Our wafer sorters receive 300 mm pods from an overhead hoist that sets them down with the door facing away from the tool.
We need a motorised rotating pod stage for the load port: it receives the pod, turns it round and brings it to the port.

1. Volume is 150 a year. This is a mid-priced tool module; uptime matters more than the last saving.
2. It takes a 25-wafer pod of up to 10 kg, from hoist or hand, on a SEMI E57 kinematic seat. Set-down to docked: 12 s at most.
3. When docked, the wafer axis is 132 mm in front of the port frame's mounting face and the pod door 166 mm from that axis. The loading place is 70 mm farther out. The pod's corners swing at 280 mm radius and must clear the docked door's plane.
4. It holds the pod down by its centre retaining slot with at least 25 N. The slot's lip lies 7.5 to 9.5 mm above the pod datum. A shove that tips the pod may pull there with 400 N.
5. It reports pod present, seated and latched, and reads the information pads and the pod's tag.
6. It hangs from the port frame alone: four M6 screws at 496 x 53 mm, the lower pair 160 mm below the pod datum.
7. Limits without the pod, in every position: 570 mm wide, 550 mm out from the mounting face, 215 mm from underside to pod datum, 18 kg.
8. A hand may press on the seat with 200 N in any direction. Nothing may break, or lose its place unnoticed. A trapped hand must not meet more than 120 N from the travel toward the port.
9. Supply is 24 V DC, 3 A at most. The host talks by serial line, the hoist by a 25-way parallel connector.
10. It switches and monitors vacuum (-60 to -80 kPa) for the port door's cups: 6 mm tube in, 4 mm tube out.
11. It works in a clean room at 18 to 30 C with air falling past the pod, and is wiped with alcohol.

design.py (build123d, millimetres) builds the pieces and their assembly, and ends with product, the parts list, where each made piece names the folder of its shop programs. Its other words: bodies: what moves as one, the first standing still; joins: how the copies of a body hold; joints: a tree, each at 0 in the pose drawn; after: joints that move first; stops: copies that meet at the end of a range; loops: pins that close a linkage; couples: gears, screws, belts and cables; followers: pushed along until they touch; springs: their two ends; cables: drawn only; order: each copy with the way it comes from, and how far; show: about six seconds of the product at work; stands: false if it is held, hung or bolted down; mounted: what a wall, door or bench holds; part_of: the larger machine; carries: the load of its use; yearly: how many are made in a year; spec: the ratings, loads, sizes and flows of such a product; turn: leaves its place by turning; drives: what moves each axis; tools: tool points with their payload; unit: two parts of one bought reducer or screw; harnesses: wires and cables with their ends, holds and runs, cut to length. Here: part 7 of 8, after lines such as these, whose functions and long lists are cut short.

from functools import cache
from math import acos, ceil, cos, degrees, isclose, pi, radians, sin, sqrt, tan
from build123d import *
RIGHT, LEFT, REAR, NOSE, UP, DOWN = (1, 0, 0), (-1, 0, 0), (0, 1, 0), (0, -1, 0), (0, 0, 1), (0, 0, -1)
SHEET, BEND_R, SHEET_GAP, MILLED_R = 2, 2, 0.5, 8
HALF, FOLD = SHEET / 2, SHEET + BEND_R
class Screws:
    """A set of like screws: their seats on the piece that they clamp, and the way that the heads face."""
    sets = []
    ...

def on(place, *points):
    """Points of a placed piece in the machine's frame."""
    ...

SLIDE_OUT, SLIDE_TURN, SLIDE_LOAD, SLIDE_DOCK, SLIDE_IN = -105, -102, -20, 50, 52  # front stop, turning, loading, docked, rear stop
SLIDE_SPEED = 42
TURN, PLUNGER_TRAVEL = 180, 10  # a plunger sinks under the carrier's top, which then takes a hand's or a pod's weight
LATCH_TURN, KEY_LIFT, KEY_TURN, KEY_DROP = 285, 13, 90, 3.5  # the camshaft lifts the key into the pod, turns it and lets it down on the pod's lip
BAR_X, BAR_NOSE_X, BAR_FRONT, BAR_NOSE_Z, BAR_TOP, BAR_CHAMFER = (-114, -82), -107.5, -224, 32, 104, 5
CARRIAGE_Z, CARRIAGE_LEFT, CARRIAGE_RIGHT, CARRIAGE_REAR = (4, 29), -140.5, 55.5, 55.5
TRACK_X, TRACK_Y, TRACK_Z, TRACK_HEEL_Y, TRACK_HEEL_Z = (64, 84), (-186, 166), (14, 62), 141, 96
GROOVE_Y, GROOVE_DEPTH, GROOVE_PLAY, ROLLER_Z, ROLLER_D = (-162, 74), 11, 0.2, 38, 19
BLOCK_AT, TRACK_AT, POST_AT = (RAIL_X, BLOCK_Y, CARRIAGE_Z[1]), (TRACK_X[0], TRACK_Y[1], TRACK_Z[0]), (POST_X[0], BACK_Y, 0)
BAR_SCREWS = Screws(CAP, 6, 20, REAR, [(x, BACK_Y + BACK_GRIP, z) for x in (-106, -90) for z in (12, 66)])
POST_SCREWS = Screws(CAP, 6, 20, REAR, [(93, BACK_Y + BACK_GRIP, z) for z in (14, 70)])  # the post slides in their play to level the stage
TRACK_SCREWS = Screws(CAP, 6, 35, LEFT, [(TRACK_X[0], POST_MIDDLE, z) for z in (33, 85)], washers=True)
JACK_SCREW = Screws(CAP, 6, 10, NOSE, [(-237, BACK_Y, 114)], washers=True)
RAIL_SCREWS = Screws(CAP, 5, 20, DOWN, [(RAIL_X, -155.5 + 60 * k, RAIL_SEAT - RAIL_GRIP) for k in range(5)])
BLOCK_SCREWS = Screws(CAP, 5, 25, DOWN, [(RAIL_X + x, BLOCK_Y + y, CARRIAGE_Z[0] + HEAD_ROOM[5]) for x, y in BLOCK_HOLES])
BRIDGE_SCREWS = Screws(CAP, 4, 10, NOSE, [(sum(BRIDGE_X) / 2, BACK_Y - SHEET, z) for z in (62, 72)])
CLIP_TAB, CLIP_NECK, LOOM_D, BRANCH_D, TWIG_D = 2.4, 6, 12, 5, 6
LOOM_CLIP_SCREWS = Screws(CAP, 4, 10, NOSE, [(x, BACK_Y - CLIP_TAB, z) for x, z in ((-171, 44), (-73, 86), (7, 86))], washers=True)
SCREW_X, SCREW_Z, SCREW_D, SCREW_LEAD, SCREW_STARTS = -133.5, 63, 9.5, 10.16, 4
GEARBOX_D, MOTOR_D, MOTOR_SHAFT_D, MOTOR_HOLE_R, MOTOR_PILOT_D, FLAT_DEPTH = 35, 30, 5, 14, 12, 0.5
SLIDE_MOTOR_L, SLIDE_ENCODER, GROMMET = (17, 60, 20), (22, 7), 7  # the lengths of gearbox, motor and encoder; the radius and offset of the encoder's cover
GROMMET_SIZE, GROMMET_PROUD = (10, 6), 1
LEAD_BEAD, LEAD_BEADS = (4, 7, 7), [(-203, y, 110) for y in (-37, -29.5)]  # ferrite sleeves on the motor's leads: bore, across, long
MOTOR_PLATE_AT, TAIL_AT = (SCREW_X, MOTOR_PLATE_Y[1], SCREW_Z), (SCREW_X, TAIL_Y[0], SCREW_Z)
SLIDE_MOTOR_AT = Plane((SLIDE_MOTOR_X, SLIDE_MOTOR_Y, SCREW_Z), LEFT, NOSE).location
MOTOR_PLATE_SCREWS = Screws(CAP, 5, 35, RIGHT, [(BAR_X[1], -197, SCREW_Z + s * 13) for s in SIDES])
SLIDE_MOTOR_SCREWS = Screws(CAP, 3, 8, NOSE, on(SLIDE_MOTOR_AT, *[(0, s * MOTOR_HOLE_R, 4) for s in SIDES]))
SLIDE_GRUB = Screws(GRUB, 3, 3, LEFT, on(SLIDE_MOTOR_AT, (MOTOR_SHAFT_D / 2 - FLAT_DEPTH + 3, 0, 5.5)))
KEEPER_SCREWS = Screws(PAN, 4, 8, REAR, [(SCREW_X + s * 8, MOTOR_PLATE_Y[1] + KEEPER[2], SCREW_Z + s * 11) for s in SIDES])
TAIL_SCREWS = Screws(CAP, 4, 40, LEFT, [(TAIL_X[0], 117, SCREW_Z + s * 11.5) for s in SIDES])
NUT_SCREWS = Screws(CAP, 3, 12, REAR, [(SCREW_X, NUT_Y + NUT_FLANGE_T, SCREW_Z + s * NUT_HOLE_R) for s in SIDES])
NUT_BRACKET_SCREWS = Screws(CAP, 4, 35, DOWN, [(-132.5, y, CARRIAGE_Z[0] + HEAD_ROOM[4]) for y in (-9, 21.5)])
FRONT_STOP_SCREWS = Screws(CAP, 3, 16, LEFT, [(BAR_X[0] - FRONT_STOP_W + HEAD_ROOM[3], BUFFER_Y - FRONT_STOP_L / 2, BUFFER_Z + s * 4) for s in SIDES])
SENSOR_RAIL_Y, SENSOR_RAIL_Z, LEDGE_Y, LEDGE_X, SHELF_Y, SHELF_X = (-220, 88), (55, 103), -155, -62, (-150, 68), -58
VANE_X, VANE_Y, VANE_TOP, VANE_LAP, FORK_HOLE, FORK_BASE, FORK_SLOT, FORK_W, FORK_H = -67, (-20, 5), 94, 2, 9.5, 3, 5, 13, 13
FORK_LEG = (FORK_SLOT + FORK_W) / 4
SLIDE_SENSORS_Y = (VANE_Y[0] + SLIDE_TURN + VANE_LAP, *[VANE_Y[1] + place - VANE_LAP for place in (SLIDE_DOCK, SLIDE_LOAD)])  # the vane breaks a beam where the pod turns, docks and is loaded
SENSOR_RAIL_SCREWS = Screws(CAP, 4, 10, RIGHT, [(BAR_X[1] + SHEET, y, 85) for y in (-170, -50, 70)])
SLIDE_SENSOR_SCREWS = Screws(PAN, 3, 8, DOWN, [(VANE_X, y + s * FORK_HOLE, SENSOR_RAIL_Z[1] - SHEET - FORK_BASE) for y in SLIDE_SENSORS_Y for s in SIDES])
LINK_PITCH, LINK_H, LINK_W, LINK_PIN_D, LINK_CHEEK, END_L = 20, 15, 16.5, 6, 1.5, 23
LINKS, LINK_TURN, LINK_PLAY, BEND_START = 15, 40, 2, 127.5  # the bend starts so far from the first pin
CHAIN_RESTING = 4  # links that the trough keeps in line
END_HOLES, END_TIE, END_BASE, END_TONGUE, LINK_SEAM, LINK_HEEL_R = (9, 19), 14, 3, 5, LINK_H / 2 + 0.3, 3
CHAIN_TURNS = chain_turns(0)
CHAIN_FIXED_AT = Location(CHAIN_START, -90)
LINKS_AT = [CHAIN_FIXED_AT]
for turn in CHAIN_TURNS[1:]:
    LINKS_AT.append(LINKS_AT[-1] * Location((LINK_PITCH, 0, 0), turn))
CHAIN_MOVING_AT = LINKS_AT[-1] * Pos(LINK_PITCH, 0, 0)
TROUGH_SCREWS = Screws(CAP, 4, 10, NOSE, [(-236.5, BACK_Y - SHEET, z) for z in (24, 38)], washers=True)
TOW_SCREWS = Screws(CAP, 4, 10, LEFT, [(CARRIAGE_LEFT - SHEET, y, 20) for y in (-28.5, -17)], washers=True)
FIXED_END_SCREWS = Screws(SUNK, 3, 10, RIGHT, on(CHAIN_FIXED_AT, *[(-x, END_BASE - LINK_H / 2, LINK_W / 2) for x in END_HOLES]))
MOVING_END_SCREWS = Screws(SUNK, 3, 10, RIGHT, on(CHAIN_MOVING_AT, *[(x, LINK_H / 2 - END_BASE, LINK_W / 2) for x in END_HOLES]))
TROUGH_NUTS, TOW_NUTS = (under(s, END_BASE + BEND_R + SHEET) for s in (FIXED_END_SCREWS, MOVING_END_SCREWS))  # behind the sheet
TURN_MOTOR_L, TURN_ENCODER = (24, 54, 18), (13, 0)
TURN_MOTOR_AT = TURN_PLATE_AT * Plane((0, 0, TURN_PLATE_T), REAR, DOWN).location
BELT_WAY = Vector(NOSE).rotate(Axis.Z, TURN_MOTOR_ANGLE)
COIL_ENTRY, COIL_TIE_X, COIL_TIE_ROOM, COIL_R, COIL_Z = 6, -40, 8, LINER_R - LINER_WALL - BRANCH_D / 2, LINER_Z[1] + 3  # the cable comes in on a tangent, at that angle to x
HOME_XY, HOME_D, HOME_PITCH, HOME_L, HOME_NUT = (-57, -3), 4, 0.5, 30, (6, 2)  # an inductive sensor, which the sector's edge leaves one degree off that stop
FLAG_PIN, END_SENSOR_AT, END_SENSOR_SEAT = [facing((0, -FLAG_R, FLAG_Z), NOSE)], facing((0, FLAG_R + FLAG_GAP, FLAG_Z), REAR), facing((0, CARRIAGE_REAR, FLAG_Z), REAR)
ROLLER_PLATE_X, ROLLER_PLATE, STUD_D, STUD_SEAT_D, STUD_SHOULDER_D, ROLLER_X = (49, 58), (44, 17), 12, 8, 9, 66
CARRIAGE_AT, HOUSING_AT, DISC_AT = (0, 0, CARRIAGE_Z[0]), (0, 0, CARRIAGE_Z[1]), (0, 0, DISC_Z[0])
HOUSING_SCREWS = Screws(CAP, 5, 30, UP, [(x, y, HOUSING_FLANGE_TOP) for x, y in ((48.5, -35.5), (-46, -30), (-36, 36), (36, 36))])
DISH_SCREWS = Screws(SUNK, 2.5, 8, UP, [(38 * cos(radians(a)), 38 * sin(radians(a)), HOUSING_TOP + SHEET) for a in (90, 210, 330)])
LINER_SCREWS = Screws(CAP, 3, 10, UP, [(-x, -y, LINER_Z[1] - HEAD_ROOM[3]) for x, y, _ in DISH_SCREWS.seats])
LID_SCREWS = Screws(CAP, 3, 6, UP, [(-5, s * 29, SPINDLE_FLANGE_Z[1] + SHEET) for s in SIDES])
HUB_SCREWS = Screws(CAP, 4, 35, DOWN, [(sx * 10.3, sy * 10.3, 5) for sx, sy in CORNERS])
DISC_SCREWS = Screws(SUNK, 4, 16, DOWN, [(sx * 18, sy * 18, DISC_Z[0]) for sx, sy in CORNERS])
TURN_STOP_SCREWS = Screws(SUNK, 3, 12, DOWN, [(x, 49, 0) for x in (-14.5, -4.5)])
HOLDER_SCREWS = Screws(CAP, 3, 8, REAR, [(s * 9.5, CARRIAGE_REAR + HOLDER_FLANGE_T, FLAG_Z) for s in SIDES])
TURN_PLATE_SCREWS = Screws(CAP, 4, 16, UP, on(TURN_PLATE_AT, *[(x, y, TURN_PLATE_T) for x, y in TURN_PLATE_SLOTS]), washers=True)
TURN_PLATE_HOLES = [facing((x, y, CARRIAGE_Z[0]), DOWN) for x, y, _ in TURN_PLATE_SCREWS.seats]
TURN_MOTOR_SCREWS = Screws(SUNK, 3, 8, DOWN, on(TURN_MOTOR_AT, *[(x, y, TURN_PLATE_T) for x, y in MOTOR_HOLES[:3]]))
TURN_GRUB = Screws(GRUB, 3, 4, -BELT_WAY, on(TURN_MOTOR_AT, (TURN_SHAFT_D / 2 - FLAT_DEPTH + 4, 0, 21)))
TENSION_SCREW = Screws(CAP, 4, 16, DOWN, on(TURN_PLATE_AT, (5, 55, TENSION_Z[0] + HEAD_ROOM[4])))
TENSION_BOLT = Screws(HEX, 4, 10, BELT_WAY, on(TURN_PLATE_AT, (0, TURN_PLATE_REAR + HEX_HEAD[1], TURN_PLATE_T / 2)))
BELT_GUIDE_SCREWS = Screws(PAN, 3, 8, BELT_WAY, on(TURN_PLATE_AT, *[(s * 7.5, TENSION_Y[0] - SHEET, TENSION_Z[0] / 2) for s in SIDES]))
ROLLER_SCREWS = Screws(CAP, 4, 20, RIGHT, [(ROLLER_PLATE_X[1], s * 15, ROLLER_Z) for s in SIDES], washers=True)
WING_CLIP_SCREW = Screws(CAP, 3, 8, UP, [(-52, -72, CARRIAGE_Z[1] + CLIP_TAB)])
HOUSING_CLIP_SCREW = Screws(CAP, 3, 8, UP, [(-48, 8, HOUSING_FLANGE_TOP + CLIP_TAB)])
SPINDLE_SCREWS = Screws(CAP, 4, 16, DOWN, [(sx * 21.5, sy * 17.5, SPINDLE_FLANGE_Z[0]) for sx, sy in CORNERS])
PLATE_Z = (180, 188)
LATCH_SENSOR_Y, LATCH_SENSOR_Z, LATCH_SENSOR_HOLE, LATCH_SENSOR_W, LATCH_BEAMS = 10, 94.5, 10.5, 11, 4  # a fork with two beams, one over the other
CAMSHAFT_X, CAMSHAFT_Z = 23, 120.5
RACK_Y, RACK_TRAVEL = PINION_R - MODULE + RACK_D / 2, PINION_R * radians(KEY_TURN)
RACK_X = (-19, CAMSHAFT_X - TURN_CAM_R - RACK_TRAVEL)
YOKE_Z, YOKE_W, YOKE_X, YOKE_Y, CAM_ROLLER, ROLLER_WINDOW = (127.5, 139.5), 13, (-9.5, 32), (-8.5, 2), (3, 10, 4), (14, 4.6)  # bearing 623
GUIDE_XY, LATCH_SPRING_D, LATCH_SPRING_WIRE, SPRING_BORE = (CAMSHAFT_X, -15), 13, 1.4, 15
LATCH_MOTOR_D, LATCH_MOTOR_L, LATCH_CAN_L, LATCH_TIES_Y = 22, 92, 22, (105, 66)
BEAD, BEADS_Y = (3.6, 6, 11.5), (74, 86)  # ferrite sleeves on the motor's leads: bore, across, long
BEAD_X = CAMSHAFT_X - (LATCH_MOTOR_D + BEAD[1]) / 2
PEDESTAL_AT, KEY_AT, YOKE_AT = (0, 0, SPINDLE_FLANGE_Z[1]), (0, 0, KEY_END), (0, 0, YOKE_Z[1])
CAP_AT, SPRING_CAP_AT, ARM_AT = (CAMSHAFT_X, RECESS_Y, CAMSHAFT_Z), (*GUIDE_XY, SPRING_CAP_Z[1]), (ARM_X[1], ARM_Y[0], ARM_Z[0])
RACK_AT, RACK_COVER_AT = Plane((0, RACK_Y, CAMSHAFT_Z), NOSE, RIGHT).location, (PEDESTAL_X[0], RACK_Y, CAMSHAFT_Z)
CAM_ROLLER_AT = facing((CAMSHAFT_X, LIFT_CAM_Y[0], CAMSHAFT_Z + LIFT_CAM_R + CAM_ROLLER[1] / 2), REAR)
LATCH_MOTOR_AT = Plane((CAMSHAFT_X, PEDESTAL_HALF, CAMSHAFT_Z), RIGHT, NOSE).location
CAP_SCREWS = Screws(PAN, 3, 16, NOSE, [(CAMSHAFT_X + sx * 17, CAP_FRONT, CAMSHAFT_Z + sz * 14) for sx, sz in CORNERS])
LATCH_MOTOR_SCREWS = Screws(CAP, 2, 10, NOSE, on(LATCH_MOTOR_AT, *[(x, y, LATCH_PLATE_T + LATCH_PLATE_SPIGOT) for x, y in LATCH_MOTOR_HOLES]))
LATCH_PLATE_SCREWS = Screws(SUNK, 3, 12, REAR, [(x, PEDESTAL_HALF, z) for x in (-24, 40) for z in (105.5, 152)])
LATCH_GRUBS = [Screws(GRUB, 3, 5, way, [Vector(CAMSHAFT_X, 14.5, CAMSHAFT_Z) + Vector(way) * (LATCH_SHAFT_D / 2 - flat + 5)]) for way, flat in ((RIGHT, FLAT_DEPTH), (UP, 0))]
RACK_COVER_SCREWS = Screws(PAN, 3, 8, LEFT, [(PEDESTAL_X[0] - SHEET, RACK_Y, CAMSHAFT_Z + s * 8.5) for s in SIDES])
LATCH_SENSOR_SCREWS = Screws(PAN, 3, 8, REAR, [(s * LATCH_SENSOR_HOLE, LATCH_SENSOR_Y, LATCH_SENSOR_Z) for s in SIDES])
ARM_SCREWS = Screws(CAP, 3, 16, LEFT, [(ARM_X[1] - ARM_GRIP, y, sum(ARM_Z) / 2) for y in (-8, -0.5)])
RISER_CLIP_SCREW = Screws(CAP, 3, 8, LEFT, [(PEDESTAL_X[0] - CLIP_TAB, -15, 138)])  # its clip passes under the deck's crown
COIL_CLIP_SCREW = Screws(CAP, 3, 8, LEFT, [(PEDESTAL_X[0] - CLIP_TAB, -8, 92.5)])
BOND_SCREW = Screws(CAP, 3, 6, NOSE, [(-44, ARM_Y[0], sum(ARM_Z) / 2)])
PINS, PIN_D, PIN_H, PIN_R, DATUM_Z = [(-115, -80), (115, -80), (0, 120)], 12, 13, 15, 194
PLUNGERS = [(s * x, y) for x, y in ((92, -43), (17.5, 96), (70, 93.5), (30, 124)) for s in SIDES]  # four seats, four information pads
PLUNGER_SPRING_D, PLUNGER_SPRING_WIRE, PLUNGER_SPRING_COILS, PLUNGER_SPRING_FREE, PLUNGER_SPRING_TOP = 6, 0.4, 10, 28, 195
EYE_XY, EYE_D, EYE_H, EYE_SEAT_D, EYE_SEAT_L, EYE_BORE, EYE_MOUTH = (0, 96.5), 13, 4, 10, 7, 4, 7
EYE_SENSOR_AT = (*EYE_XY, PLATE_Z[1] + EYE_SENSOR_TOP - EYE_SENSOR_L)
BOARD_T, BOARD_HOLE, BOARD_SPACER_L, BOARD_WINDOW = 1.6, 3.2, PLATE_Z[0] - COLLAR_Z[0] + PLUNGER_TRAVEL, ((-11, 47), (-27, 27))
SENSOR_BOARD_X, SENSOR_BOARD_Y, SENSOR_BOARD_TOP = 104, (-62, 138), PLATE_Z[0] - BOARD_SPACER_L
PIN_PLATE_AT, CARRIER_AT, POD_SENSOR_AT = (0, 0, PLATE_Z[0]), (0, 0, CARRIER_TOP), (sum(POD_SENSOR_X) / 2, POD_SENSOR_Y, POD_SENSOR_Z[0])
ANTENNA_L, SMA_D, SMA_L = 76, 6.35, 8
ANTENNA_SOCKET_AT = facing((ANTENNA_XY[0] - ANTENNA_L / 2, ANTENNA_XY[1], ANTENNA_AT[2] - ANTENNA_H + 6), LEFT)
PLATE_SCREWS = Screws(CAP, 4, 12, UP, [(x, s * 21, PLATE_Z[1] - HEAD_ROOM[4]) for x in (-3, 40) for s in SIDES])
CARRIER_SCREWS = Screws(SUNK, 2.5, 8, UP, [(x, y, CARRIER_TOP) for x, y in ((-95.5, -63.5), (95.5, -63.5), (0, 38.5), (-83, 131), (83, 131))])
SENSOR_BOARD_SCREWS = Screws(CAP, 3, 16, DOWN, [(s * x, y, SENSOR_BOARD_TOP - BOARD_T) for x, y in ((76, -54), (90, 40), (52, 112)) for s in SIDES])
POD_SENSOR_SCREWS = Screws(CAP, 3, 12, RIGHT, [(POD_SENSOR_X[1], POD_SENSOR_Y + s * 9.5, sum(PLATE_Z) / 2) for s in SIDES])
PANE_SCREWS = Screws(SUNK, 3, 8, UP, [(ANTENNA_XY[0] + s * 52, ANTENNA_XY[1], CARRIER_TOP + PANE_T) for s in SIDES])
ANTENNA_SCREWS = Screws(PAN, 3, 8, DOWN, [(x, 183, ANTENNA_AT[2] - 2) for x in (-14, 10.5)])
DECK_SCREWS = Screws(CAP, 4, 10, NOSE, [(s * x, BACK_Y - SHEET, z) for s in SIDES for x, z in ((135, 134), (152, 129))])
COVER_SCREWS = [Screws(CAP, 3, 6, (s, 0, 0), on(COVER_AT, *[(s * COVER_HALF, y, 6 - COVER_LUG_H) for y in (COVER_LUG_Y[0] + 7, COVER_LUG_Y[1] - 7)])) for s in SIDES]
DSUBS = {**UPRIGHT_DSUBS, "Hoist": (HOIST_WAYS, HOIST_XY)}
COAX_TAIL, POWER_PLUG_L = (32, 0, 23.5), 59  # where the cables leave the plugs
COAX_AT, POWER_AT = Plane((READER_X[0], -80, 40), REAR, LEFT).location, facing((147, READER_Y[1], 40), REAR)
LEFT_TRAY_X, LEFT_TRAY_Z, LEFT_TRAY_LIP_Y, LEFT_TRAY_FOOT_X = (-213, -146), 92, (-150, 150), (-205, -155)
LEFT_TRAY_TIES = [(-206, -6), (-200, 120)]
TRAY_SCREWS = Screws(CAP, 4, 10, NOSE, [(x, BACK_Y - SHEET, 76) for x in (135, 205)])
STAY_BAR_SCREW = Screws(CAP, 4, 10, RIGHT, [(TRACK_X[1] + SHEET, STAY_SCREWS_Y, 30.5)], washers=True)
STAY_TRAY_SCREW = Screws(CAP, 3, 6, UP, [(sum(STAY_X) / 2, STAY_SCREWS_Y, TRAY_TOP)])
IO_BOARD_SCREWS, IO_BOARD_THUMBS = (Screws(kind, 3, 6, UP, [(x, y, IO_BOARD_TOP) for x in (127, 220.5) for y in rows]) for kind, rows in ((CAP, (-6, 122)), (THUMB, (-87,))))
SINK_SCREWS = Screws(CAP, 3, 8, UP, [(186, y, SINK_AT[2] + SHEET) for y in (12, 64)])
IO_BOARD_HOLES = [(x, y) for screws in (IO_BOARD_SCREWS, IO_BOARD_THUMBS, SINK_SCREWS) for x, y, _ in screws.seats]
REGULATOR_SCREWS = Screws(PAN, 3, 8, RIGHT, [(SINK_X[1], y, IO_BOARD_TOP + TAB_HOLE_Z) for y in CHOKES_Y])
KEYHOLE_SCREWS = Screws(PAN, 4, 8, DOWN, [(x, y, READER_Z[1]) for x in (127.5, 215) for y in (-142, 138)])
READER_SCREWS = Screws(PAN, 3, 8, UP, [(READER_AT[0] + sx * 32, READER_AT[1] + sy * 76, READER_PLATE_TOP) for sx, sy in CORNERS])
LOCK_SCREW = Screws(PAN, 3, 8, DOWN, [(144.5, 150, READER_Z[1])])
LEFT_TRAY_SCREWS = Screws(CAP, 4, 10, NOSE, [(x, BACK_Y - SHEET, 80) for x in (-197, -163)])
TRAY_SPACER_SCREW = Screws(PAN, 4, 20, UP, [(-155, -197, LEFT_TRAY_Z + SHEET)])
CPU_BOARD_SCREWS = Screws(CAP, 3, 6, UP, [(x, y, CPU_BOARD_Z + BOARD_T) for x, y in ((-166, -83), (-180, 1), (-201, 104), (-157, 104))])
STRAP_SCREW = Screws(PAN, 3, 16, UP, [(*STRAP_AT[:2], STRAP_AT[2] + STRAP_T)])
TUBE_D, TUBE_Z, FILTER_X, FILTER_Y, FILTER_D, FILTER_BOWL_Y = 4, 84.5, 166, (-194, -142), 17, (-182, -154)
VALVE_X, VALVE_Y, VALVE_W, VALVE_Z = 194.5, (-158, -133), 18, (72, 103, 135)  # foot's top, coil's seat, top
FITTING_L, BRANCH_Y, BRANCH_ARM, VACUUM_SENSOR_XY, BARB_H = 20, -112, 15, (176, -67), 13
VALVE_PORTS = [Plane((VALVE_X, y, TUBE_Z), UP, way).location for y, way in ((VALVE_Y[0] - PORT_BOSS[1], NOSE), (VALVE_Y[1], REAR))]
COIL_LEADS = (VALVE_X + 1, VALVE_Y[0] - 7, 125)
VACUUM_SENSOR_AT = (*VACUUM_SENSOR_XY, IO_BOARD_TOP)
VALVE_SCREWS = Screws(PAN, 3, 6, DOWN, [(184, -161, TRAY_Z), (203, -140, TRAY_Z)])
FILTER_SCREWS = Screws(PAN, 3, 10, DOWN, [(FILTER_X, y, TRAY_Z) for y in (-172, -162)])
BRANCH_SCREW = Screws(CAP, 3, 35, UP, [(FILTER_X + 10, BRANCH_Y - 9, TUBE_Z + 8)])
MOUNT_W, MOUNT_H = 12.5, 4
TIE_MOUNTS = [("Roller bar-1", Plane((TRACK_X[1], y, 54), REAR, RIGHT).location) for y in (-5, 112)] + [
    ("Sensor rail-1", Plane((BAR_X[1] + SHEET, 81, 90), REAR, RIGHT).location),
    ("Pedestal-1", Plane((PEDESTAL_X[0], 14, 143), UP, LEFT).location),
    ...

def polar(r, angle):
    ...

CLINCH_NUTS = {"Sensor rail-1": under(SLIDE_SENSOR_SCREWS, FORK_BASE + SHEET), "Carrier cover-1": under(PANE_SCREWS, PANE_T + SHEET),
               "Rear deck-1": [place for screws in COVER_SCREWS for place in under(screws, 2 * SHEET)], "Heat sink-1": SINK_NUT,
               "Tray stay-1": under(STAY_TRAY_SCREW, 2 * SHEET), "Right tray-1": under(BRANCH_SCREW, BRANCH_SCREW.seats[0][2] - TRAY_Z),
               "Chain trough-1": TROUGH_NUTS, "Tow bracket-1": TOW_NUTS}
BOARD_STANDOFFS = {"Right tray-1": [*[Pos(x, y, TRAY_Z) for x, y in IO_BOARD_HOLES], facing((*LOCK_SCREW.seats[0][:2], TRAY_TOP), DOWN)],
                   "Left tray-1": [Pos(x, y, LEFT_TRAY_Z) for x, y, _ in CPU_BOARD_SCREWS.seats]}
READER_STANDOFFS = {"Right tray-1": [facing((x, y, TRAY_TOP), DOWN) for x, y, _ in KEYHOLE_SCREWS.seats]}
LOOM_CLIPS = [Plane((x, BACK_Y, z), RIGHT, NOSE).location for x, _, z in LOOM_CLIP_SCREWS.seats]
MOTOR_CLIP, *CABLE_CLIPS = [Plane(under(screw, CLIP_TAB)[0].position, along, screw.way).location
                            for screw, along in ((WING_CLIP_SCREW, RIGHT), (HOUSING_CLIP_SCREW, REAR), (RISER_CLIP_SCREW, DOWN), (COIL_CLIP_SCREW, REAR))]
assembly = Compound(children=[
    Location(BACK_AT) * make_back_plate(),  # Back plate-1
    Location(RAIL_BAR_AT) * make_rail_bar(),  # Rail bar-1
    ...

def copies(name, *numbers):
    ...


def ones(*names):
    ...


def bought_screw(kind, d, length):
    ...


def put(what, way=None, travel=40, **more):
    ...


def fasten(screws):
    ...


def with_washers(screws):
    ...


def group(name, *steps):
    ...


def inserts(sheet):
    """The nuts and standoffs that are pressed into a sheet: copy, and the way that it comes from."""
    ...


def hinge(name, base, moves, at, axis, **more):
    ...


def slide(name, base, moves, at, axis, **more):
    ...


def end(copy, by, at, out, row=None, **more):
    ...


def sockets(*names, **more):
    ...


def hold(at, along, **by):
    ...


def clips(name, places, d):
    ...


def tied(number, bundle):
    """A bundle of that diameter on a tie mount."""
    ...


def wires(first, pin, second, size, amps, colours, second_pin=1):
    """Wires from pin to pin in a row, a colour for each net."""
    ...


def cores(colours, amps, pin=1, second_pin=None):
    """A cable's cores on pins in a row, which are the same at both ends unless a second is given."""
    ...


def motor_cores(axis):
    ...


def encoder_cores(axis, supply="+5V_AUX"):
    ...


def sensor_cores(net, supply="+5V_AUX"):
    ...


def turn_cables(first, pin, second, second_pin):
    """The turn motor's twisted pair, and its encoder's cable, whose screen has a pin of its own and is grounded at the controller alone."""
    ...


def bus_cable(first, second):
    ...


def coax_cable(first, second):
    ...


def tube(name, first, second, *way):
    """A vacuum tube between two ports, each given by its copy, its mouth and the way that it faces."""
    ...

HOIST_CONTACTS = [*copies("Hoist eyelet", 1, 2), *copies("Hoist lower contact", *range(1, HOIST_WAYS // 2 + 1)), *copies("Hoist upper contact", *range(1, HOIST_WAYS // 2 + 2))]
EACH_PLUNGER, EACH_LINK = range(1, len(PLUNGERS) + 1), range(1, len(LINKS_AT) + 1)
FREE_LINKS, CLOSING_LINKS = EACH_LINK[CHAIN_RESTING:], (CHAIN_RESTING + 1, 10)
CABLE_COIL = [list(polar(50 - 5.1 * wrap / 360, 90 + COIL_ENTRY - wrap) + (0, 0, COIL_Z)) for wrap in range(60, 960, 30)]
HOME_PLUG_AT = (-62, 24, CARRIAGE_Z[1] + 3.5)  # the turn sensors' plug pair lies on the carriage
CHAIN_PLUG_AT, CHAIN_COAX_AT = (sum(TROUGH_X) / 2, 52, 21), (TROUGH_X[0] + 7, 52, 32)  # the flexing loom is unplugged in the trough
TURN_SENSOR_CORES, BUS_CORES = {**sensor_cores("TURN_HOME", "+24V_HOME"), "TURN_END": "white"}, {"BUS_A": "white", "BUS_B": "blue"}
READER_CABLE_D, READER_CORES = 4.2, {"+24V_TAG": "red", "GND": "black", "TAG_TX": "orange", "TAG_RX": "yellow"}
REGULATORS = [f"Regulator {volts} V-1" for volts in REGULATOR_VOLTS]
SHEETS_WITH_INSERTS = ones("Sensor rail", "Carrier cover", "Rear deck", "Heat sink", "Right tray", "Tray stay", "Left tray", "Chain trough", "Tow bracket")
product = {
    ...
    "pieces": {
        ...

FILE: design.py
        **{s.name: bought_screw(s.kind, s.d, s.length) for s in Screws.sets},
    },
    "bodies": {
        "frame": ["Back plate-1"],
        "carriage": [*ones("Carriage", "Ball block", "Nut bracket", "Lead nut", "Tow bracket", "Chain moving end", "Bearing housing", "Turn stop", "Turn motor plate", "Tension block",
                           "Turn gearbox", "Turn motor", "Turn belt", "Cable dish", "Roller plate", "Roller stud", "Roller inner", "Retaining clip",
                           "Outer spacer", "Belt guide", "Dish liner", "Sensor holder"), *copies("Home sensor", 1, 2), *copies("Home sensor nut", 1, 2), "Tie mount-10",
                     *copies("Spindle bearing outer", 1, 2), *copies("Dowel 4x16", 3, 4), *copies("Dowel 6x20", 3, 4), "Dowel 3x10-3", *ones("Motor clip", "Cable clip"),
                     *[copy for copy, _ in inserts("Tow bracket-1")],
                     *[copy for s in (BLOCK_SCREWS, NUT_SCREWS, NUT_BRACKET_SCREWS, TOW_SCREWS, MOVING_END_SCREWS, HOUSING_SCREWS, DISH_SCREWS, TURN_STOP_SCREWS, TURN_PLATE_SCREWS,
                                      TURN_MOTOR_SCREWS, TENSION_SCREW, TENSION_BOLT, BELT_GUIDE_SCREWS, ROLLER_SCREWS, WING_CLIP_SCREW, HOUSING_CLIP_SCREW, LINER_SCREWS, HOLDER_SCREWS)
                       for copy in s.copies + s.washers]],
        "turret": [*ones("Pedestal", "Spindle", "Bearing spacer", "Spindle pulley", "Stop disc", "Home ring", "Coil lid", "Key bush", "Foot bush", "Bearing cap", "Front bush", "Latch motor plate",
                         "Latch motor", "Latch motor can", "Guide rod", "Spring cap", "Latch spring", "Rack spring", "Rack cover", "Key sensor", "Cable arm", "Pin plate",
                         "Sensor eye", "Eye sensor", "Pod sensor", "Sensor board", "Carrier cover", "Antenna pane", "Antenna", "Antenna socket"), *copies("Cable clip", 2, 3), *copies("Ferrite bead", 1, 2),
                   *copies("Tie mount", 4, 5), *copies("Spindle bearing inner", 1, 2), *copies("Carrier rim", 1, 2), *copies("Kinematic pin", 1, 2, 3), *copies("Pin nut", 1, 2, 3),
                   *copies("Pin washer", 1, 2, 3), *copies("Plunger spring", *EACH_PLUNGER), *copies("Board spacer", *range(1, 7)), *copies("Dowel 3x10", 1, 2, 4, 5),
                   *copies("Spring seat", *EACH_PLUNGER), *copies("Dowel 4x16", 5, 6, 7), *[copy for copy, _ in inserts("Carrier cover-1")],
                   *[copy for s in (HUB_SCREWS, DISC_SCREWS, SPINDLE_SCREWS, CAP_SCREWS, LATCH_MOTOR_SCREWS, LATCH_PLATE_SCREWS, RACK_COVER_SCREWS, LATCH_SENSOR_SCREWS, ARM_SCREWS,
                                    RISER_CLIP_SCREW, COIL_CLIP_SCREW, LID_SCREWS, BOND_SCREW, PLATE_SCREWS, POD_SENSOR_SCREWS, CARRIER_SCREWS, SENSOR_BOARD_SCREWS, PANE_SCREWS, ANTENNA_SCREWS)
                     for copy in s.copies]],
        "screw": [*ones("Lead screw", "Head bearing inner", "Tail bearing inner", "Tail collar", "Tail spacer", "Screw pulley", "Pulley key"), *copies("Washer M5", 1, 2), *copies("Lock nut M5", 1, 2)],
        "slide rotor": [*ones("Slide motor shaft", "Slide motor pulley"), *SLIDE_GRUB.copies],
        "turn rotor": [*ones("Turn motor shaft", "Turn motor pulley"), *TURN_GRUB.copies],
        "roller": ["Roller outer-1"],
        "camshaft": [*ones("Camshaft", "Latch motor shaft"), *[grub.copies[0] for grub in LATCH_GRUBS]],
        "yoke": [*ones("Yoke", "Yoke bush", "Cam roller inner"), "Dowel 3x10-6"],
        "cam roller": ["Cam roller outer-1"],
        "key": ["Latch key-1"],
        "rack": ["Key rack-1"],
        **{f"plunger {n}": [f"Plunger-{n}"] for n in EACH_PLUNGER},
        **{f"link {n}": [f"Chain link-{n}"] for n in FREE_LINKS},
    },
    "joins": [
        *[[copy, sheet, "press"] for sheet in SHEETS_WITH_INSERTS for copy, _ in inserts(sheet)],
        *[[copy, "Cover-1", "weld"] for copy in ("Cover nose-1", "Cover pad-1", "Cover pad-2")],  # TIG tacks inside
        *[[copy, "Carrier cover-1", "weld"] for copy in copies("Carrier rim", 1, 2)],  # TIG tacks inside
        *[[copy, "Pedestal-1", "press"] for copy in (*ones("Key bush", "Foot bush", "Spring cap"), *copies("Dowel 3x10", 4, 5), "Dowel 4x16-6")],
        *[[copy, "Bar post-1", "press"] for copy in copies("Dowel 6x20", 1, 2)],
        *[[copy, "Sensor board-1", "snap"] for copy in copies("Spring seat", *EACH_PLUNGER)],
        ["Guide rod-1", "Spring cap-1", "press"], ["Front bush-1", "Bearing cap-1", "press"], ["Yoke bush-1", "Yoke-1", "press"],
        ["Dowel 3x10-6", "Yoke-1", "press"], ["Cam roller inner-1", "Dowel 3x10-6", "press"],
        *[[copy, "Rail bar-1", "press"] for copy in copies("Dowel 4x16", 1, 2)],
        *[[copy, "Carriage-1", "press"] for copy in (*copies("Dowel 4x16", 3, 4), *copies("Dowel 6x20", 3, 4))],
        *[[copy, "Spindle pulley-1", "press"] for copy in (*copies("Dowel 3x10", 1, 2), "Dowel 4x16-7")],
        *[[copy, "Bearing housing-1", "press"] for copy in copies("Spindle bearing outer", 1, 2)],
        *[[f"Tie mount-{k + 1}", owner, "glue"] for k, (owner, _) in enumerate(TIE_MOUNTS)],
        *[[copy, "Right tray-1", "snap"] for copy in copies("Wire saddle", 1, 2)], ["Filter bowl-1", "Filter holder-1", "snap"],
        *[[copy, "Latch motor-1", "glue"] for copy in copies("Ferrite bead", 1, 2)],  # they are threaded on the leads, which two ties bind to the motor
        *[[*copies("Chain link", n, n + 1), "linked"] for n in range(1, CHAIN_RESTING)],  # hinged like the rest, but they never leave the trough's wall
        ["Dowel 3x10-3", "Bearing housing-1", "press"], ["Dowel 4x16-5", "Spindle-1", "press"], ["Roller stud-1", "Roller plate-1", "press"],
        ["Sensor eye-1", "Pin plate-1", "press"], ["Eye sensor-1", "Sensor eye-1", "press"], ["Buffer-1", "Front stop-1", "glue"],
        *[[copy, "Interface board-1", "solder"] for copy in (*ones("Vacuum sensor", "Fuse", *[f"{name} body" for name in DSUBS]), *copies("Choke", 1, 2), *REGULATORS, *HOIST_CONTACTS)],
        *[[f"{name} shell-1", f"{name} body-1", "press"] for name in DSUBS],
    ],
    "joints": [
        slide("slide", "frame", "carriage", BLOCK_AT, REAR, range=[SLIDE_OUT, SLIDE_IN]),
        hinge("turn", "carriage", "turret", HOUSING_AT, UP, range=[0, TURN]),
        hinge("latch", "turret", "camshaft", LATCH_MOTOR_AT.position, NOSE, range=[0, LATCH_TURN]),
        hinge("screw", "frame", "screw", MOTOR_PLATE_AT, REAR),
        hinge("slide rotor", "frame", "slide rotor", SLIDE_MOTOR_AT.position, REAR),
        hinge("turn rotor", "carriage", "turn rotor", TURN_MOTOR_AT.position, UP),
        hinge("roller", "carriage", "roller", (ROLLER_X, 0, ROLLER_Z), RIGHT),
        slide("key lift", "turret", "yoke", (*GUIDE_XY, YOKE_Z[1]), UP, range=[0, KEY_LIFT]),  # the cam's stroke; pulled up there, it goes 0.3 farther, to the room's ceiling
        hinge("cam roller", "yoke", "cam roller", CAM_ROLLER_AT.position, REAR),
        slide("rack", "turret", "rack", RACK_AT.position, RIGHT, range=[0, RACK_TRAVEL]),
        hinge("key turn", "yoke", "key", YOKE_AT, DOWN, range=[0, KEY_TURN]),
        *[slide(f"plunger {n}", "turret", f"plunger {n}", (*PLUNGERS[n - 1], PLATE_Z[1]), UP, range=[-PLUNGER_TRAVEL, 0], holds_by="load") for n in EACH_PLUNGER],
        *[hinge(f"link {n}", f"link {n - 1}" if n - 1 in FREE_LINKS else "frame", f"link {n}", LINKS_AT[n - 1].position, UP,
                range=[-LINK_PLAY - CHAIN_TURNS[n - 1], LINK_TURN + LINK_PLAY - CHAIN_TURNS[n - 1]], limp=True) for n in FREE_LINKS],
    ],
    "loops": [{"between": [f"link {EACH_LINK[-1]}", "carriage"], "at": list(CHAIN_MOVING_AT.position), "axis": UP}],
    "stops": [
        {"joint": "slide", "at": SLIDE_OUT, "between": ["Nut bracket-1", "Buffer-1"]},
        {"joint": "slide", "at": SLIDE_IN, "between": ["Carriage-1", "Rail bar-1"]},
        {"joint": "turn", "at": 0, "between": ["Home ring-1", "Carriage-1"]},
        {"joint": "turn", "at": TURN, "between": ["Stop disc-1", "Turn stop-1"]},
        *[{"joint": f"plunger {n}", "at": at, "between": [f"Plunger-{n}", other]} for n in EACH_PLUNGER for at, other in ((0, "Pin plate-1"), (-PLUNGER_TRAVEL, "Sensor board-1"))],
    ],
    "couples": [
        {"follows": "screw", "drive": "slide", "ratio": -360 / SCREW_LEAD, "between": ["Lead screw-1", "Lead nut-1"], "unit": True},
        {"follows": "slide rotor", "drive": "screw", "between": ["Slide motor pulley-1", "Screw pulley-1"], "belt": "Slide belt-1"},
        {"follows": "turn rotor", "drive": "turn", "between": ["Turn motor pulley-1", "Spindle pulley-1"], "belt": "Turn belt-1"},
        {"follows": "roller", "drive": "slide", "between": ["Roller outer-1", "Roller bar-1"], "friction": True},
        {"follows": "key turn", "drive": "rack", "ratio": KEY_TURN / RACK_TRAVEL, "between": ["Latch key-1", "Key rack-1"]},
    ],
    "followers": [
        {"joint": "key lift", "between": ["Cam roller outer-1", "Camshaft-1"], "toward": -1},
        {"joint": "rack", "between": ["Key rack-1", "Camshaft-1"], "toward": 1},
    ],
    "springs": [
        {"copy": "Latch spring-1", "from": ["yoke", [*GUIDE_XY, YOKE_Z[1]]], "to": ["turret", SPRING_CAP_AT]},
        {"copy": "Rack spring-1", "from": ["turret", RACK_COVER_AT], "to": ["rack", [RACK_X[0], RACK_Y, CAMSHAFT_Z]]},
        *[{"copy": f"Plunger spring-{n}", "from": ["turret", [*PLUNGERS[n - 1], SENSOR_BOARD_TOP]], "to": [f"plunger {n}", [*PLUNGERS[n - 1], PLUNGER_SPRING_TOP]]} for n in EACH_PLUNGER],
    ],
    # Slide: 0.14 N m x 4 x 2 pi / 10.16 mm x 0.6 = 208 N, 1000 / 4 rpm x 10.16 = 42 mm/s. Turn: 1.0 N m x 3 x 0.95, 32 / 3 rpm. Latch: direct; the greased cams take 0.42 to 0.6 N m.
    # A hand in the slide's way never meets that force: the bridge's resistor holds the motor to 0.43 A, 90 N, and the slide backs off as soon as its encoder lags.
    "drives": [
        {"joint": "slide", "by": ones("Slide gearbox", "Slide motor shaft"), "rated": 200, "peak": 400, "speed": SLIDE_SPEED, "brake": False},
        {"joint": "turn", "by": ones("Turn gearbox", "Turn motor shaft"), "rated": 2.8, "peak": 3.5, "speed": 64, "brake": False},
        {"joint": "latch", "by": ones("Latch motor", "Latch motor shaft"), "rated": 0.7, "peak": 1, "speed": 162, "brake": False},
    ],
    "tools": [{"on": "Pin plate-1", "at": [0, 0, DATUM_Z], "payload_kg": 10}],
    "carries": [{"on": copies("Kinematic pin", 1, 2, 3), "newtons": 100}],

    # Supply: 24 V DC, 3 A, from the tool through the interface board's D-sub; the tool's stop button cuts it. The boards make 12 V, 5 V and 3.3 V from it.
    # Fuses: 3 A at the inlet, for the doubled AWG22 wires to the controller. Each branch has its own: 0.75 A (carrier), 0.5 A (port, 24 V out, door brake, sensors' 5 V),
    # 0.3 A (valve, lamps, tag reader, turn sensors), 0.2 A (hoist). The tool's permit is 24 V for run; without it, logic holds all three bridges off.
    # Slide motor 0.43 A, its encoder and three slide sensors: controller board, by the main loom.
    # Turn motor 0.6 A, its encoder and the sensors at 0 and 180 degrees: controller board, through the chain.
    # Latch motor 0.3 A and its encoder, key, plunger, pod and presence sensors: sensor board, fed through the chain and the coil in its cassette.
    # Valve 0.17 A by its own leads, tag reader 0.1 A by the round plug: interface board. Antenna: coaxial lead from the reader, through chain and coil.
    "harnesses": [
        tube("Valve tube", ("Release collar-1", *on(VALVE_PORTS[0], (0, 0, FITTING_L)), NOSE), ("Filter cap-1", (FILTER_X, FILTER_Y[0], TUBE_Z), NOSE),
             62, [(VALVE_X + FILTER_X) / 2, FILTER_Y[0] - 15, TUBE_Z]),
        tube("Filter tube", ("Filter cap-2", (FILTER_X, FILTER_Y[1], TUBE_Z), REAR), ("Branch fitting-1", (FILTER_X, BRANCH_Y - BRANCH_ARM, TUBE_Z), NOSE), 15),
        tube("Sensor tube", ("Branch fitting-1", (FILTER_X, BRANCH_Y, TUBE_Z + BRANCH_ARM), UP), ("Vacuum sensor-1", (*VACUUM_SENSOR_XY, VACUUM_SENSOR_AT[2] + BARB_H), UP), 76),
        {"name": "Valve leads",
         "ends": {**sockets("valve"), "coil": end("Valve coil-1", "lead", COIL_LEADS, NOSE, RIGHT)},
         "runs": [["coil", 296, [194, -170, 118], [189, -168, 101], [181, -158, 90], [180, -140, 90], [185, -122, 98], [197, -115, 102], [210, -127, 104], [213, -148, 100],
                   [211, -164, 86], [202, -169, 75], [186, -168, 75], [179, -152, 77], [180, -132, 84], [190, -114, 96], [204, -102, 100], "valve"]],
         "wires": wires("valve", 1, "coil", "AWG22", 0.17, {"+24V_VALVE": "red", "VALVE_COIL": "black"})},
        {"name": "Reader cable",
         "ends": {**sockets("reader"), "plug": end("Power socket-1", "solder", *on(POWER_AT, (0, 0, POWER_PLUG_L)), REAR, drawn="Power plug-1"),
                  "jacket": {**hold(*on(TIE_MOUNTS[8][1], (-15, 0, MOUNT_H + READER_CABLE_D / 2)), NOSE), "by": "strip"}},
         "holds": {"lip rear": tied(8, READER_CABLE_D), "lip front": tied(9, READER_CABLE_D)},
         "runs": [["plug", 112, [131, 143, 42], [108, 126, 55], "lip rear", 47, "lip front", 15, "jacket", 92, [108, 5, 84], [117, -14, 102], "reader"]],
         "cables": [{"kind": "4x0.14 cable", "d": READER_CABLE_D, "from": "plug", "to": "jacket", "cores": cores(READER_CORES, 0.1)}],
         "wires": wires("reader", 1, "jacket", "0.14 mm2", 0.1, READER_CORES)},
        {"name": "Latch motor leads", "after": "@pin plate",
         "ends": {**sockets("latch", fitted_in_place=True),
                  "motor": end("Latch motor can-1", "lead", *on(LATCH_MOTOR_AT, (2.25 - LATCH_MOTOR_D / 2, 0, 4.5 - LATCH_MOTOR_L)), LEFT, UP)},
         "holds": {name: hold((CAMSHAFT_X - LATCH_MOTOR_D / 2 - 1.3, y, CAMSHAFT_Z), NOSE, tie=copy)
                   for name, y, copy in zip(("rear tie", "front tie"), LATCH_TIES_Y, ones("Latch motor can", "Latch motor"))},
         "runs": [["motor", 27, "rear tie", 40, [BEAD_X, BEADS_Y[1] + BEAD[2], CAMSHAFT_Z], [BEAD_X, BEADS_Y[0], CAMSHAFT_Z],
                   "front tie", 128, [12, 46, 128], [26, 35, 135], [47, 27, 136], [47, 15, 156], "latch"]],
         "wires": [*wires("latch", 1, "motor", "AWG26", 0.3, motor_cores("LATCH")), *wires("latch", 3, "motor", "AWG28", 0.01, encoder_cores("LATCH"), 3)]},
        {"name": "Key sensor leads", "after": "@pin plate",
         "ends": {**sockets("key fork"), "fork": end("Key sensor-1", "lead", (0, LATCH_SENSOR_Y, LATCH_SENSOR_Z), REAR, RIGHT)},
         "holds": {"flank": tied(4, 2.4)},
         "runs": [["fork", 100, [-3, 24, 95], [-18, 31, 97], [-33, 25, 106], [-34, 17, 125], "flank", 50, "key fork"]],
         "wires": wires("key fork", 1, "fork", "AWG26", 0.02, {**sensor_cores("KEY_DOWN"), "KEY_LOCKED": "white"})},
        {"name": "Eye sensor leads", "after": "@sensor board",
         "ends": {**sockets("eye", fitted_in_place=True), "sensor": end("Eye sensor-1", "lead", EYE_SENSOR_AT, DOWN, REAR, pitch=1)},
         "runs": [["sensor", 58, [*EYE_XY, SENSOR_BOARD_TOP - BOARD_T], "eye"]],
         "wires": wires("eye", 1, "sensor", "AWG28", 0.02, sensor_cores("PRESENT", "EYE_LED"))},
        {"name": "Pod sensor leads", "after": "@pin plate",
         "ends": {**sockets("pod"), "sensor": end("Pod sensor-1", "lead", POD_SENSOR_AT, DOWN, RIGHT)},
         "runs": [["sensor", 52, "pod"]],
         "wires": wires("pod", 1, "sensor", "AWG26", 0.02, sensor_cores("POD_NEAR"))},
        {"name": "Turn sensor leads", "after": "Tie mount-10",
         "ends": {"at home": end("Home sensor-1", "lead", (*HOME_XY, CARRIAGE_Z[0] + HOME_L), UP, RIGHT), "at end": end("Home sensor-2", "lead", *on(END_SENSOR_AT, (0, 0, HOME_L)), REAR, UP),
                  "plug": end("Carriage-1", "JST SM 4", HOME_PLUG_AT, REAR, RIGHT, mates="Chain loom.home", fitted_in_place=True)},
         "holds": {"heel": tied(10, 2)},
         "runs": [["at home", 86, [-59, 14, 47], [-62, 50, 44], "plug"], ["at end", 50, [-14, 72, 15], "heel", 52, [-56, 60, 30], "plug"]],
         "wires": [*wires("plug", 1, "at home", "AWG26", 0.01, sensor_cores("TURN_HOME", "+24V_HOME")),
                   *[[net, f"plug.{pin}", f"at end.{k + 1}", f"AWG26 {colour}", 0.01] for k, (pin, (net, colour)) in enumerate(zip((1, 4, 3), sensor_cores("TURN_END", "+24V_HOME").items()))]]},
        {"name": "Main loom", "after": "Loom clip-1",
         "ends": {**sockets("power out", "link out", "power in", "link in", "slide sensors", "load fork", "turn", "turret out"), **sockets("slide", fitted_in_place=True),
                  "slide motor": end("Slide motor-1", "lead", *on(SLIDE_MOTOR_AT, (MOTOR_D / 2 + GROMMET_PROUD, 0, GROMMET - sum(SLIDE_MOTOR_L[:2]))), LEFT, UP),
                  "slide encoder": end("Slide motor-1", "KK 4", *on(SLIDE_MOTOR_AT, (sum(SLIDE_ENCODER) - 5, 0, -sum(SLIDE_MOTOR_L))), REAR, UP),
                  **{name: end(f"Slide sensor-{k + 1}", "JST ZH 3", (VANE_X - FORK_LEG, SLIDE_SENSORS_Y[k], SENSOR_RAIL_Z[1] - SHEET - FORK_H), DOWN, REAR)
                     for k, name in enumerate(("out", "docked", "loading"))},
                  "coax": end("Coax socket-1", "BNC", *on(COAX_AT, COAX_TAIL), REAR, drawn="Coax plug-1"),
                  "chain": end("Chain trough-1", "Micro-Fit 2x9", CHAIN_PLUG_AT, REAR, RIGHT, mates="Chain loom.frame"),
                  "chain coax": end("Chain trough-1", "SMA", CHAIN_COAX_AT, REAR, mates="Chain loom.frame coax"),
                  "earth": end("Chain trough-1", "ring M4", TROUGH_SCREWS.seats[1], UP, NOSE)},
         "holds": {**clips("Loom clip", LOOM_CLIPS, LOOM_D),
                   "bar front": tied(1, 1.8), "bar rear": tied(2, 1.8), "rail": tied(3, 3.6), "rail front": tied(6, 2), "trough": tied(7, 7.6),
                   "notch": hold((sum(BAR_X) / 2, 161, 90), LEFT),
                   "post": hold((72, 158, TRACK_HEEL_Z + 6), LEFT),
                   "links": hold((198, 150, 94), REAR),
                   **{name: hold((LEFT_TRAY_X[0] - 5, y, LEFT_TRAY_Z + 4), NOSE) for name, y in (("tray middle", 78), ("tray bay", 40))},
                   "tray nose": hold((-206, -60, 104), NOSE),
                   "corner": hold((-205, 158, 54), LEFT),
                   **{name: hold((LEFT_TRAY_X[0] - 4, y, LEFT_TRAY_Z + HALF), NOSE, tie="Left tray-1") for name, (_, y) in zip(("tray front", "tray rear"), LEFT_TRAY_TIES)}},
         "runs": [["power out", 55, [185, 134, 104], "links"], ["link out", 70, [188, 118, 106], "links"],
                  {"via": ["links", 145, [185, 163, 97], [120, 160, 100], "post", 67, "loom clip 3", 82, "loom clip 2", 28, "notch", 86, "loom clip 1", 36, "corner"], "cover": "ties"},
                  ["out", 100, [-77.5, -95, 96], "rail front", 112, "rail"], ["loading", 108, [-77.5, 12, 84], "rail"], ["docked", 33, "rail"], ["rail", 91, [-78, 145, 88], "notch"],
                  ["coax", 50, "bar front", 122, [100, 55, 54], "bar rear", 90, [92, 132, 80], [90, 142, 102], "post"],
                  {"via": ["corner", 70, [-222, 148, 75], "tray rear"], "cover": "grey sleeve"},
                  {"via": ["tray rear", 43, "tray middle", 38, "tray bay", 47, "tray front", 57, "tray nose"], "cover": "grey sleeve"},
                  {"via": ["tray middle", 105, [-214, 58, 122], [-197, 78, 128], "power in"], "cover": "sleeve"}, ["tray middle", 55, [-219, 62, 118], "link in"],
                  ["tray rear", 72, [-217, 90, 116], "load fork"],
                  {"via": ["tray middle", 66, [-221, 56, 118], "turret out"], "cover": "sleeve"}, {"via": ["tray bay", 55, [-218, 26, 118], "slide sensors"], "cover": "sleeve"},
                  ["tray nose", 78, [-206, -78, 118], [-194, -74, 136], "turn"], ["tray nose", 58, [-205, -80, 84], "slide encoder"],
                  {"via": ["slide motor", 92, [-206, -122, 67], [-208, -112, 78], [-208, -95, 88], [-206, -75, 101], "tray nose"], "cover": "twisted"},
                  {"via": ["tray nose", 86, *LEAD_BEADS, [-203, -20, 110], [-200, -10, 126], "slide"], "cover": "twisted"},
                  {"via": ["corner", 72, [-218, 142, 38], "trough"], "cover": "sleeve"}, ["trough", 52, "chain"], ["trough", 47, "chain coax"], ["corner", 42, "earth"]],
         "wires": [*[wire for pin in (1, 3) for wire in wires("power out", pin, "power in", "AWG22", 1.1, {"+24V": "red", "GND": "black"}, pin)],
                   *wires("power out", 5, "power in", "AWG22", 0.02, {"INTERLOCK": "orange", "SDA": "brown", "SCL": "white"}, 5),
                   *wires("link out", 1, "link in", "AWG22", 0.02, {"HOST_TX": "yellow", "HOST_RX": "orange", "READER_TX": "blue", "READER_RX": "violet", "ALERT": "grey"}),
                   *wires("slide", 1, "slide motor", "AWG22", 1, motor_cores("SLIDE")), *wires("slide sensors", 1, "slide encoder", "AWG26", 0.03, encoder_cores("SLIDE")),
                   *wires("slide sensors", 5, "out", "AWG26", 0.02, sensor_cores("SLIDE_OUT")), *wires("slide sensors", 8, "docked", "AWG26", 0.02, sensor_cores("DOCKED")),
                   *wires("load fork", 1, "loading", "AWG26", 0.02, sensor_cores("LOADING")),
                   *wires("turret out", 1, "chain", "AWG24 flex", 0.4, {"+24V_AUX": "red", "GND": "black"}), *wires("turn", 12, "chain", "AWG26 flex", 0.01, {"LATCH_PERMIT": "orange"}, 5),
                   *wires("turn", 8, "chain", "AWG26 flex", 0.02, TURN_SENSOR_CORES, 13), *wires("earth", 1, "chain", "AWG24 flex", 0.01, {"CHASSIS": "black"}, 17)],
         "cables": [coax_cable("coax", "chain coax"), bus_cable("turret out", "chain"), *turn_cables("turn", 1, "chain", 6)]},
        {"name": "Chain loom", "after": "Cable clip-3",
         "ends": {**sockets("turret in", after="@pin plate"),
                  "frame": end("Chain trough-1", "Micro-Fit 2x9", CHAIN_PLUG_AT, NOSE, RIGHT, mates="Main loom.chain"),
                  "frame coax": end("Chain trough-1", "SMA", CHAIN_COAX_AT, NOSE, mates="Main loom.chain coax"),
                  "antenna": end("Antenna socket-1", "SMA", *on(ANTENNA_SOCKET_AT, (0, 0, SMA_L)), LEFT, after="@carrier cover"),
                  "motor": end("Turn motor-1", "KK 7", *on(TURN_MOTOR_AT, (-TURN_ENCODER[0], 0, -sum(TURN_MOTOR_L[:2]) - 5)), BELT_WAY, BELT_WAY.cross(Vector(DOWN))),
                  "home": end("Carriage-1", "JST SM 4", HOME_PLUG_AT, NOSE, RIGHT, mates="Turn sensor leads.plug"),
                  "bond": end("Cable arm-1", "ring M3", *BOND_SCREW.seats, UP, NOSE)},
         "holds": {**clips("Cable clip", CABLE_CLIPS, BRANCH_D), **clips("Motor clip", [MOTOR_CLIP], TWIG_D), "board": tied(5, 1.8),
                   "chain in": hold(*on(CHAIN_FIXED_AT, (-END_TIE, -1, LINK_W / 2)), NOSE, tie="Chain fixed end-1"),
                   "chain out": hold(*on(CHAIN_MOVING_AT, (END_TIE, 1, LINK_W / 2)), NOSE, tie="Chain moving end-1"),
                   "wing": hold((-100, -50, 20), RIGHT),
                   "motor tie": hold(*on(TURN_MOTOR_AT, (0, -(MOTOR_D + TWIG_D) / 2, -36)), UP, tie="Turn motor-1"),
                   "dish": hold(*on(Rot(0, 0, COIL_ENTRY), (COIL_TIE_X, COIL_R, COIL_Z)), polar(1, COIL_ENTRY), tie="Dish liner-1")},
         "runs": [["frame", 60, "chain in"], ["frame coax", 55, "chain in"],
                  {"via": ["chain in", LINKS * LINK_PITCH + 2 * END_TIE, list(*on(LINKS_AT[9], (0, 0, LINK_W / 2))), "chain out"], "cover": "sleeve", "chain": True},
                  ["chain out", 68, [-148, -47, 23], "wing"],
                  {"via": ["wing", 56, "motor clip 1", 80, "motor tie"], "cover": "sleeve"}, ["motor tie", 94, [2, -136, 92], "motor"],
                  ["wing", 90, [-66, -42, 33], "home"],
                  {"via": ["wing", 102, [-64, -40, 42], "cable clip 1", 78, [-59, 32, 58], [-60, 50, 76], "dish"], "cover": "sleeve"},
                  {"via": ["dish", 768, *CABLE_COIL, "cable clip 3", 85, [-33, 9, 97], [-34, -10, 116], "cable clip 2"], "cover": "sleeve"},
                  {"via": ["cable clip 2", 87, [-34, -10, 164], [-42, 20, 162], "turret in"], "cover": "sleeve"},
                  ["cable clip 2", 117, [-45, -5, 166], "board", 125, [-80, 112, 163], [-100, 150, 167], "antenna"], ["cable clip 2", 45, "bond"]],
         "wires": [*wires("frame", 1, "turret in", "AWG24 flex", 0.4, {"+24V_AUX>+24V": "red", "GND": "black"}),
                   *wires("frame", 5, "turret in", "AWG26 flex", 0.01, {"LATCH_PERMIT": "orange"}, 5),
                   *wires("frame", 13, "home", "AWG26 flex", 0.02, TURN_SENSOR_CORES), *wires("frame", 17, "bond", "AWG24 flex", 0.01, {"CHASSIS": "black"})],
         "cables": [coax_cable("frame coax", "antenna"), bus_cable("frame", "turret in"), *turn_cables("frame", 6, "motor", 1)]},
    ],
    "order": [
        put("Back plate-1"),
        group("rail bar", put("Rail bar-1"), put(copies("Dowel 4x16", 1, 2), REAR, 12),
              group("guide", put("Rail-1"), put("Ball block-1", REAR, 150)), put("@guide", DOWN, 70),
              put(RAIL_SCREWS.copies[:2], DOWN, 25), put(RAIL_SCREWS.copies[2:], DOWN, 25, aside={"Ball block-1": [0, -110, 0]}),
              put("Front stop-1", LEFT), fasten(FRONT_STOP_SCREWS), put("Buffer-1", REAR, 10)),
        put("@rail bar", NOSE), fasten(BAR_SCREWS),
        *with_washers(JACK_SCREW), put("Loom bridge-1", NOSE), fasten(BRIDGE_SCREWS),
        group("latch", put("Pedestal-1"), put("Key bush-1", UP), put("Foot bush-1", DOWN, 20), put(copies("Dowel 3x10", 4, 5), UP, 10), put("Dowel 4x16-6", DOWN, 15),
              put("Key rack-1", LEFT, 50), put("Latch key-1", UP, 105),
              group("yoke", put("Yoke-1"), put("Yoke bush-1", UP, 15), put(ones("Cam roller inner", "Cam roller outer"), UP, 15), put("Dowel 3x10-6", REAR, 12)),
              put("@yoke", REAR, 50),
              group("latch motor", put(ones("Latch motor", "Latch motor can", "Latch motor shaft")), put("Latch motor plate-1", NOSE, 20), fasten(LATCH_MOTOR_SCREWS),
                    put("Camshaft-1", NOSE, 15), *[fasten(grub) for grub in LATCH_GRUBS],
                    put(copies("Ferrite bead", 1, 2), LEFT, 10)),  # threaded on its leads
              put("@latch motor", REAR, 50), fasten(LATCH_PLATE_SCREWS),
              group("bearing cap", put("Bearing cap-1"), put("Front bush-1", REAR, 10)), put("@bearing cap", NOSE, 15), fasten(CAP_SCREWS),
              put("Latch spring-1", UP, 45), group("guide rod", put("Spring cap-1"), put("Guide rod-1", DOWN, 15)), put("@guide rod", UP, 55),
              put("Rack spring-1", LEFT, 20), put("Rack cover-1", LEFT, 10), fasten(RACK_COVER_SCREWS), put("Key sensor-1", REAR), put(LATCH_SENSOR_SCREWS.copies, REAR, 25),
              put("Coil lid-1", DOWN, 15),  # it rides loose on the pedestal, and is lifted while the coil is wound in
              group("spindle", put("Spindle-1"), put("Dowel 4x16-5", DOWN, 12)), put("@spindle", DOWN, 15), fasten(SPINDLE_SCREWS),
              put("Cable arm-1", LEFT, 10), put(ARM_SCREWS.copies, LEFT, 35), put("Tie mount-4", LEFT, 10)),
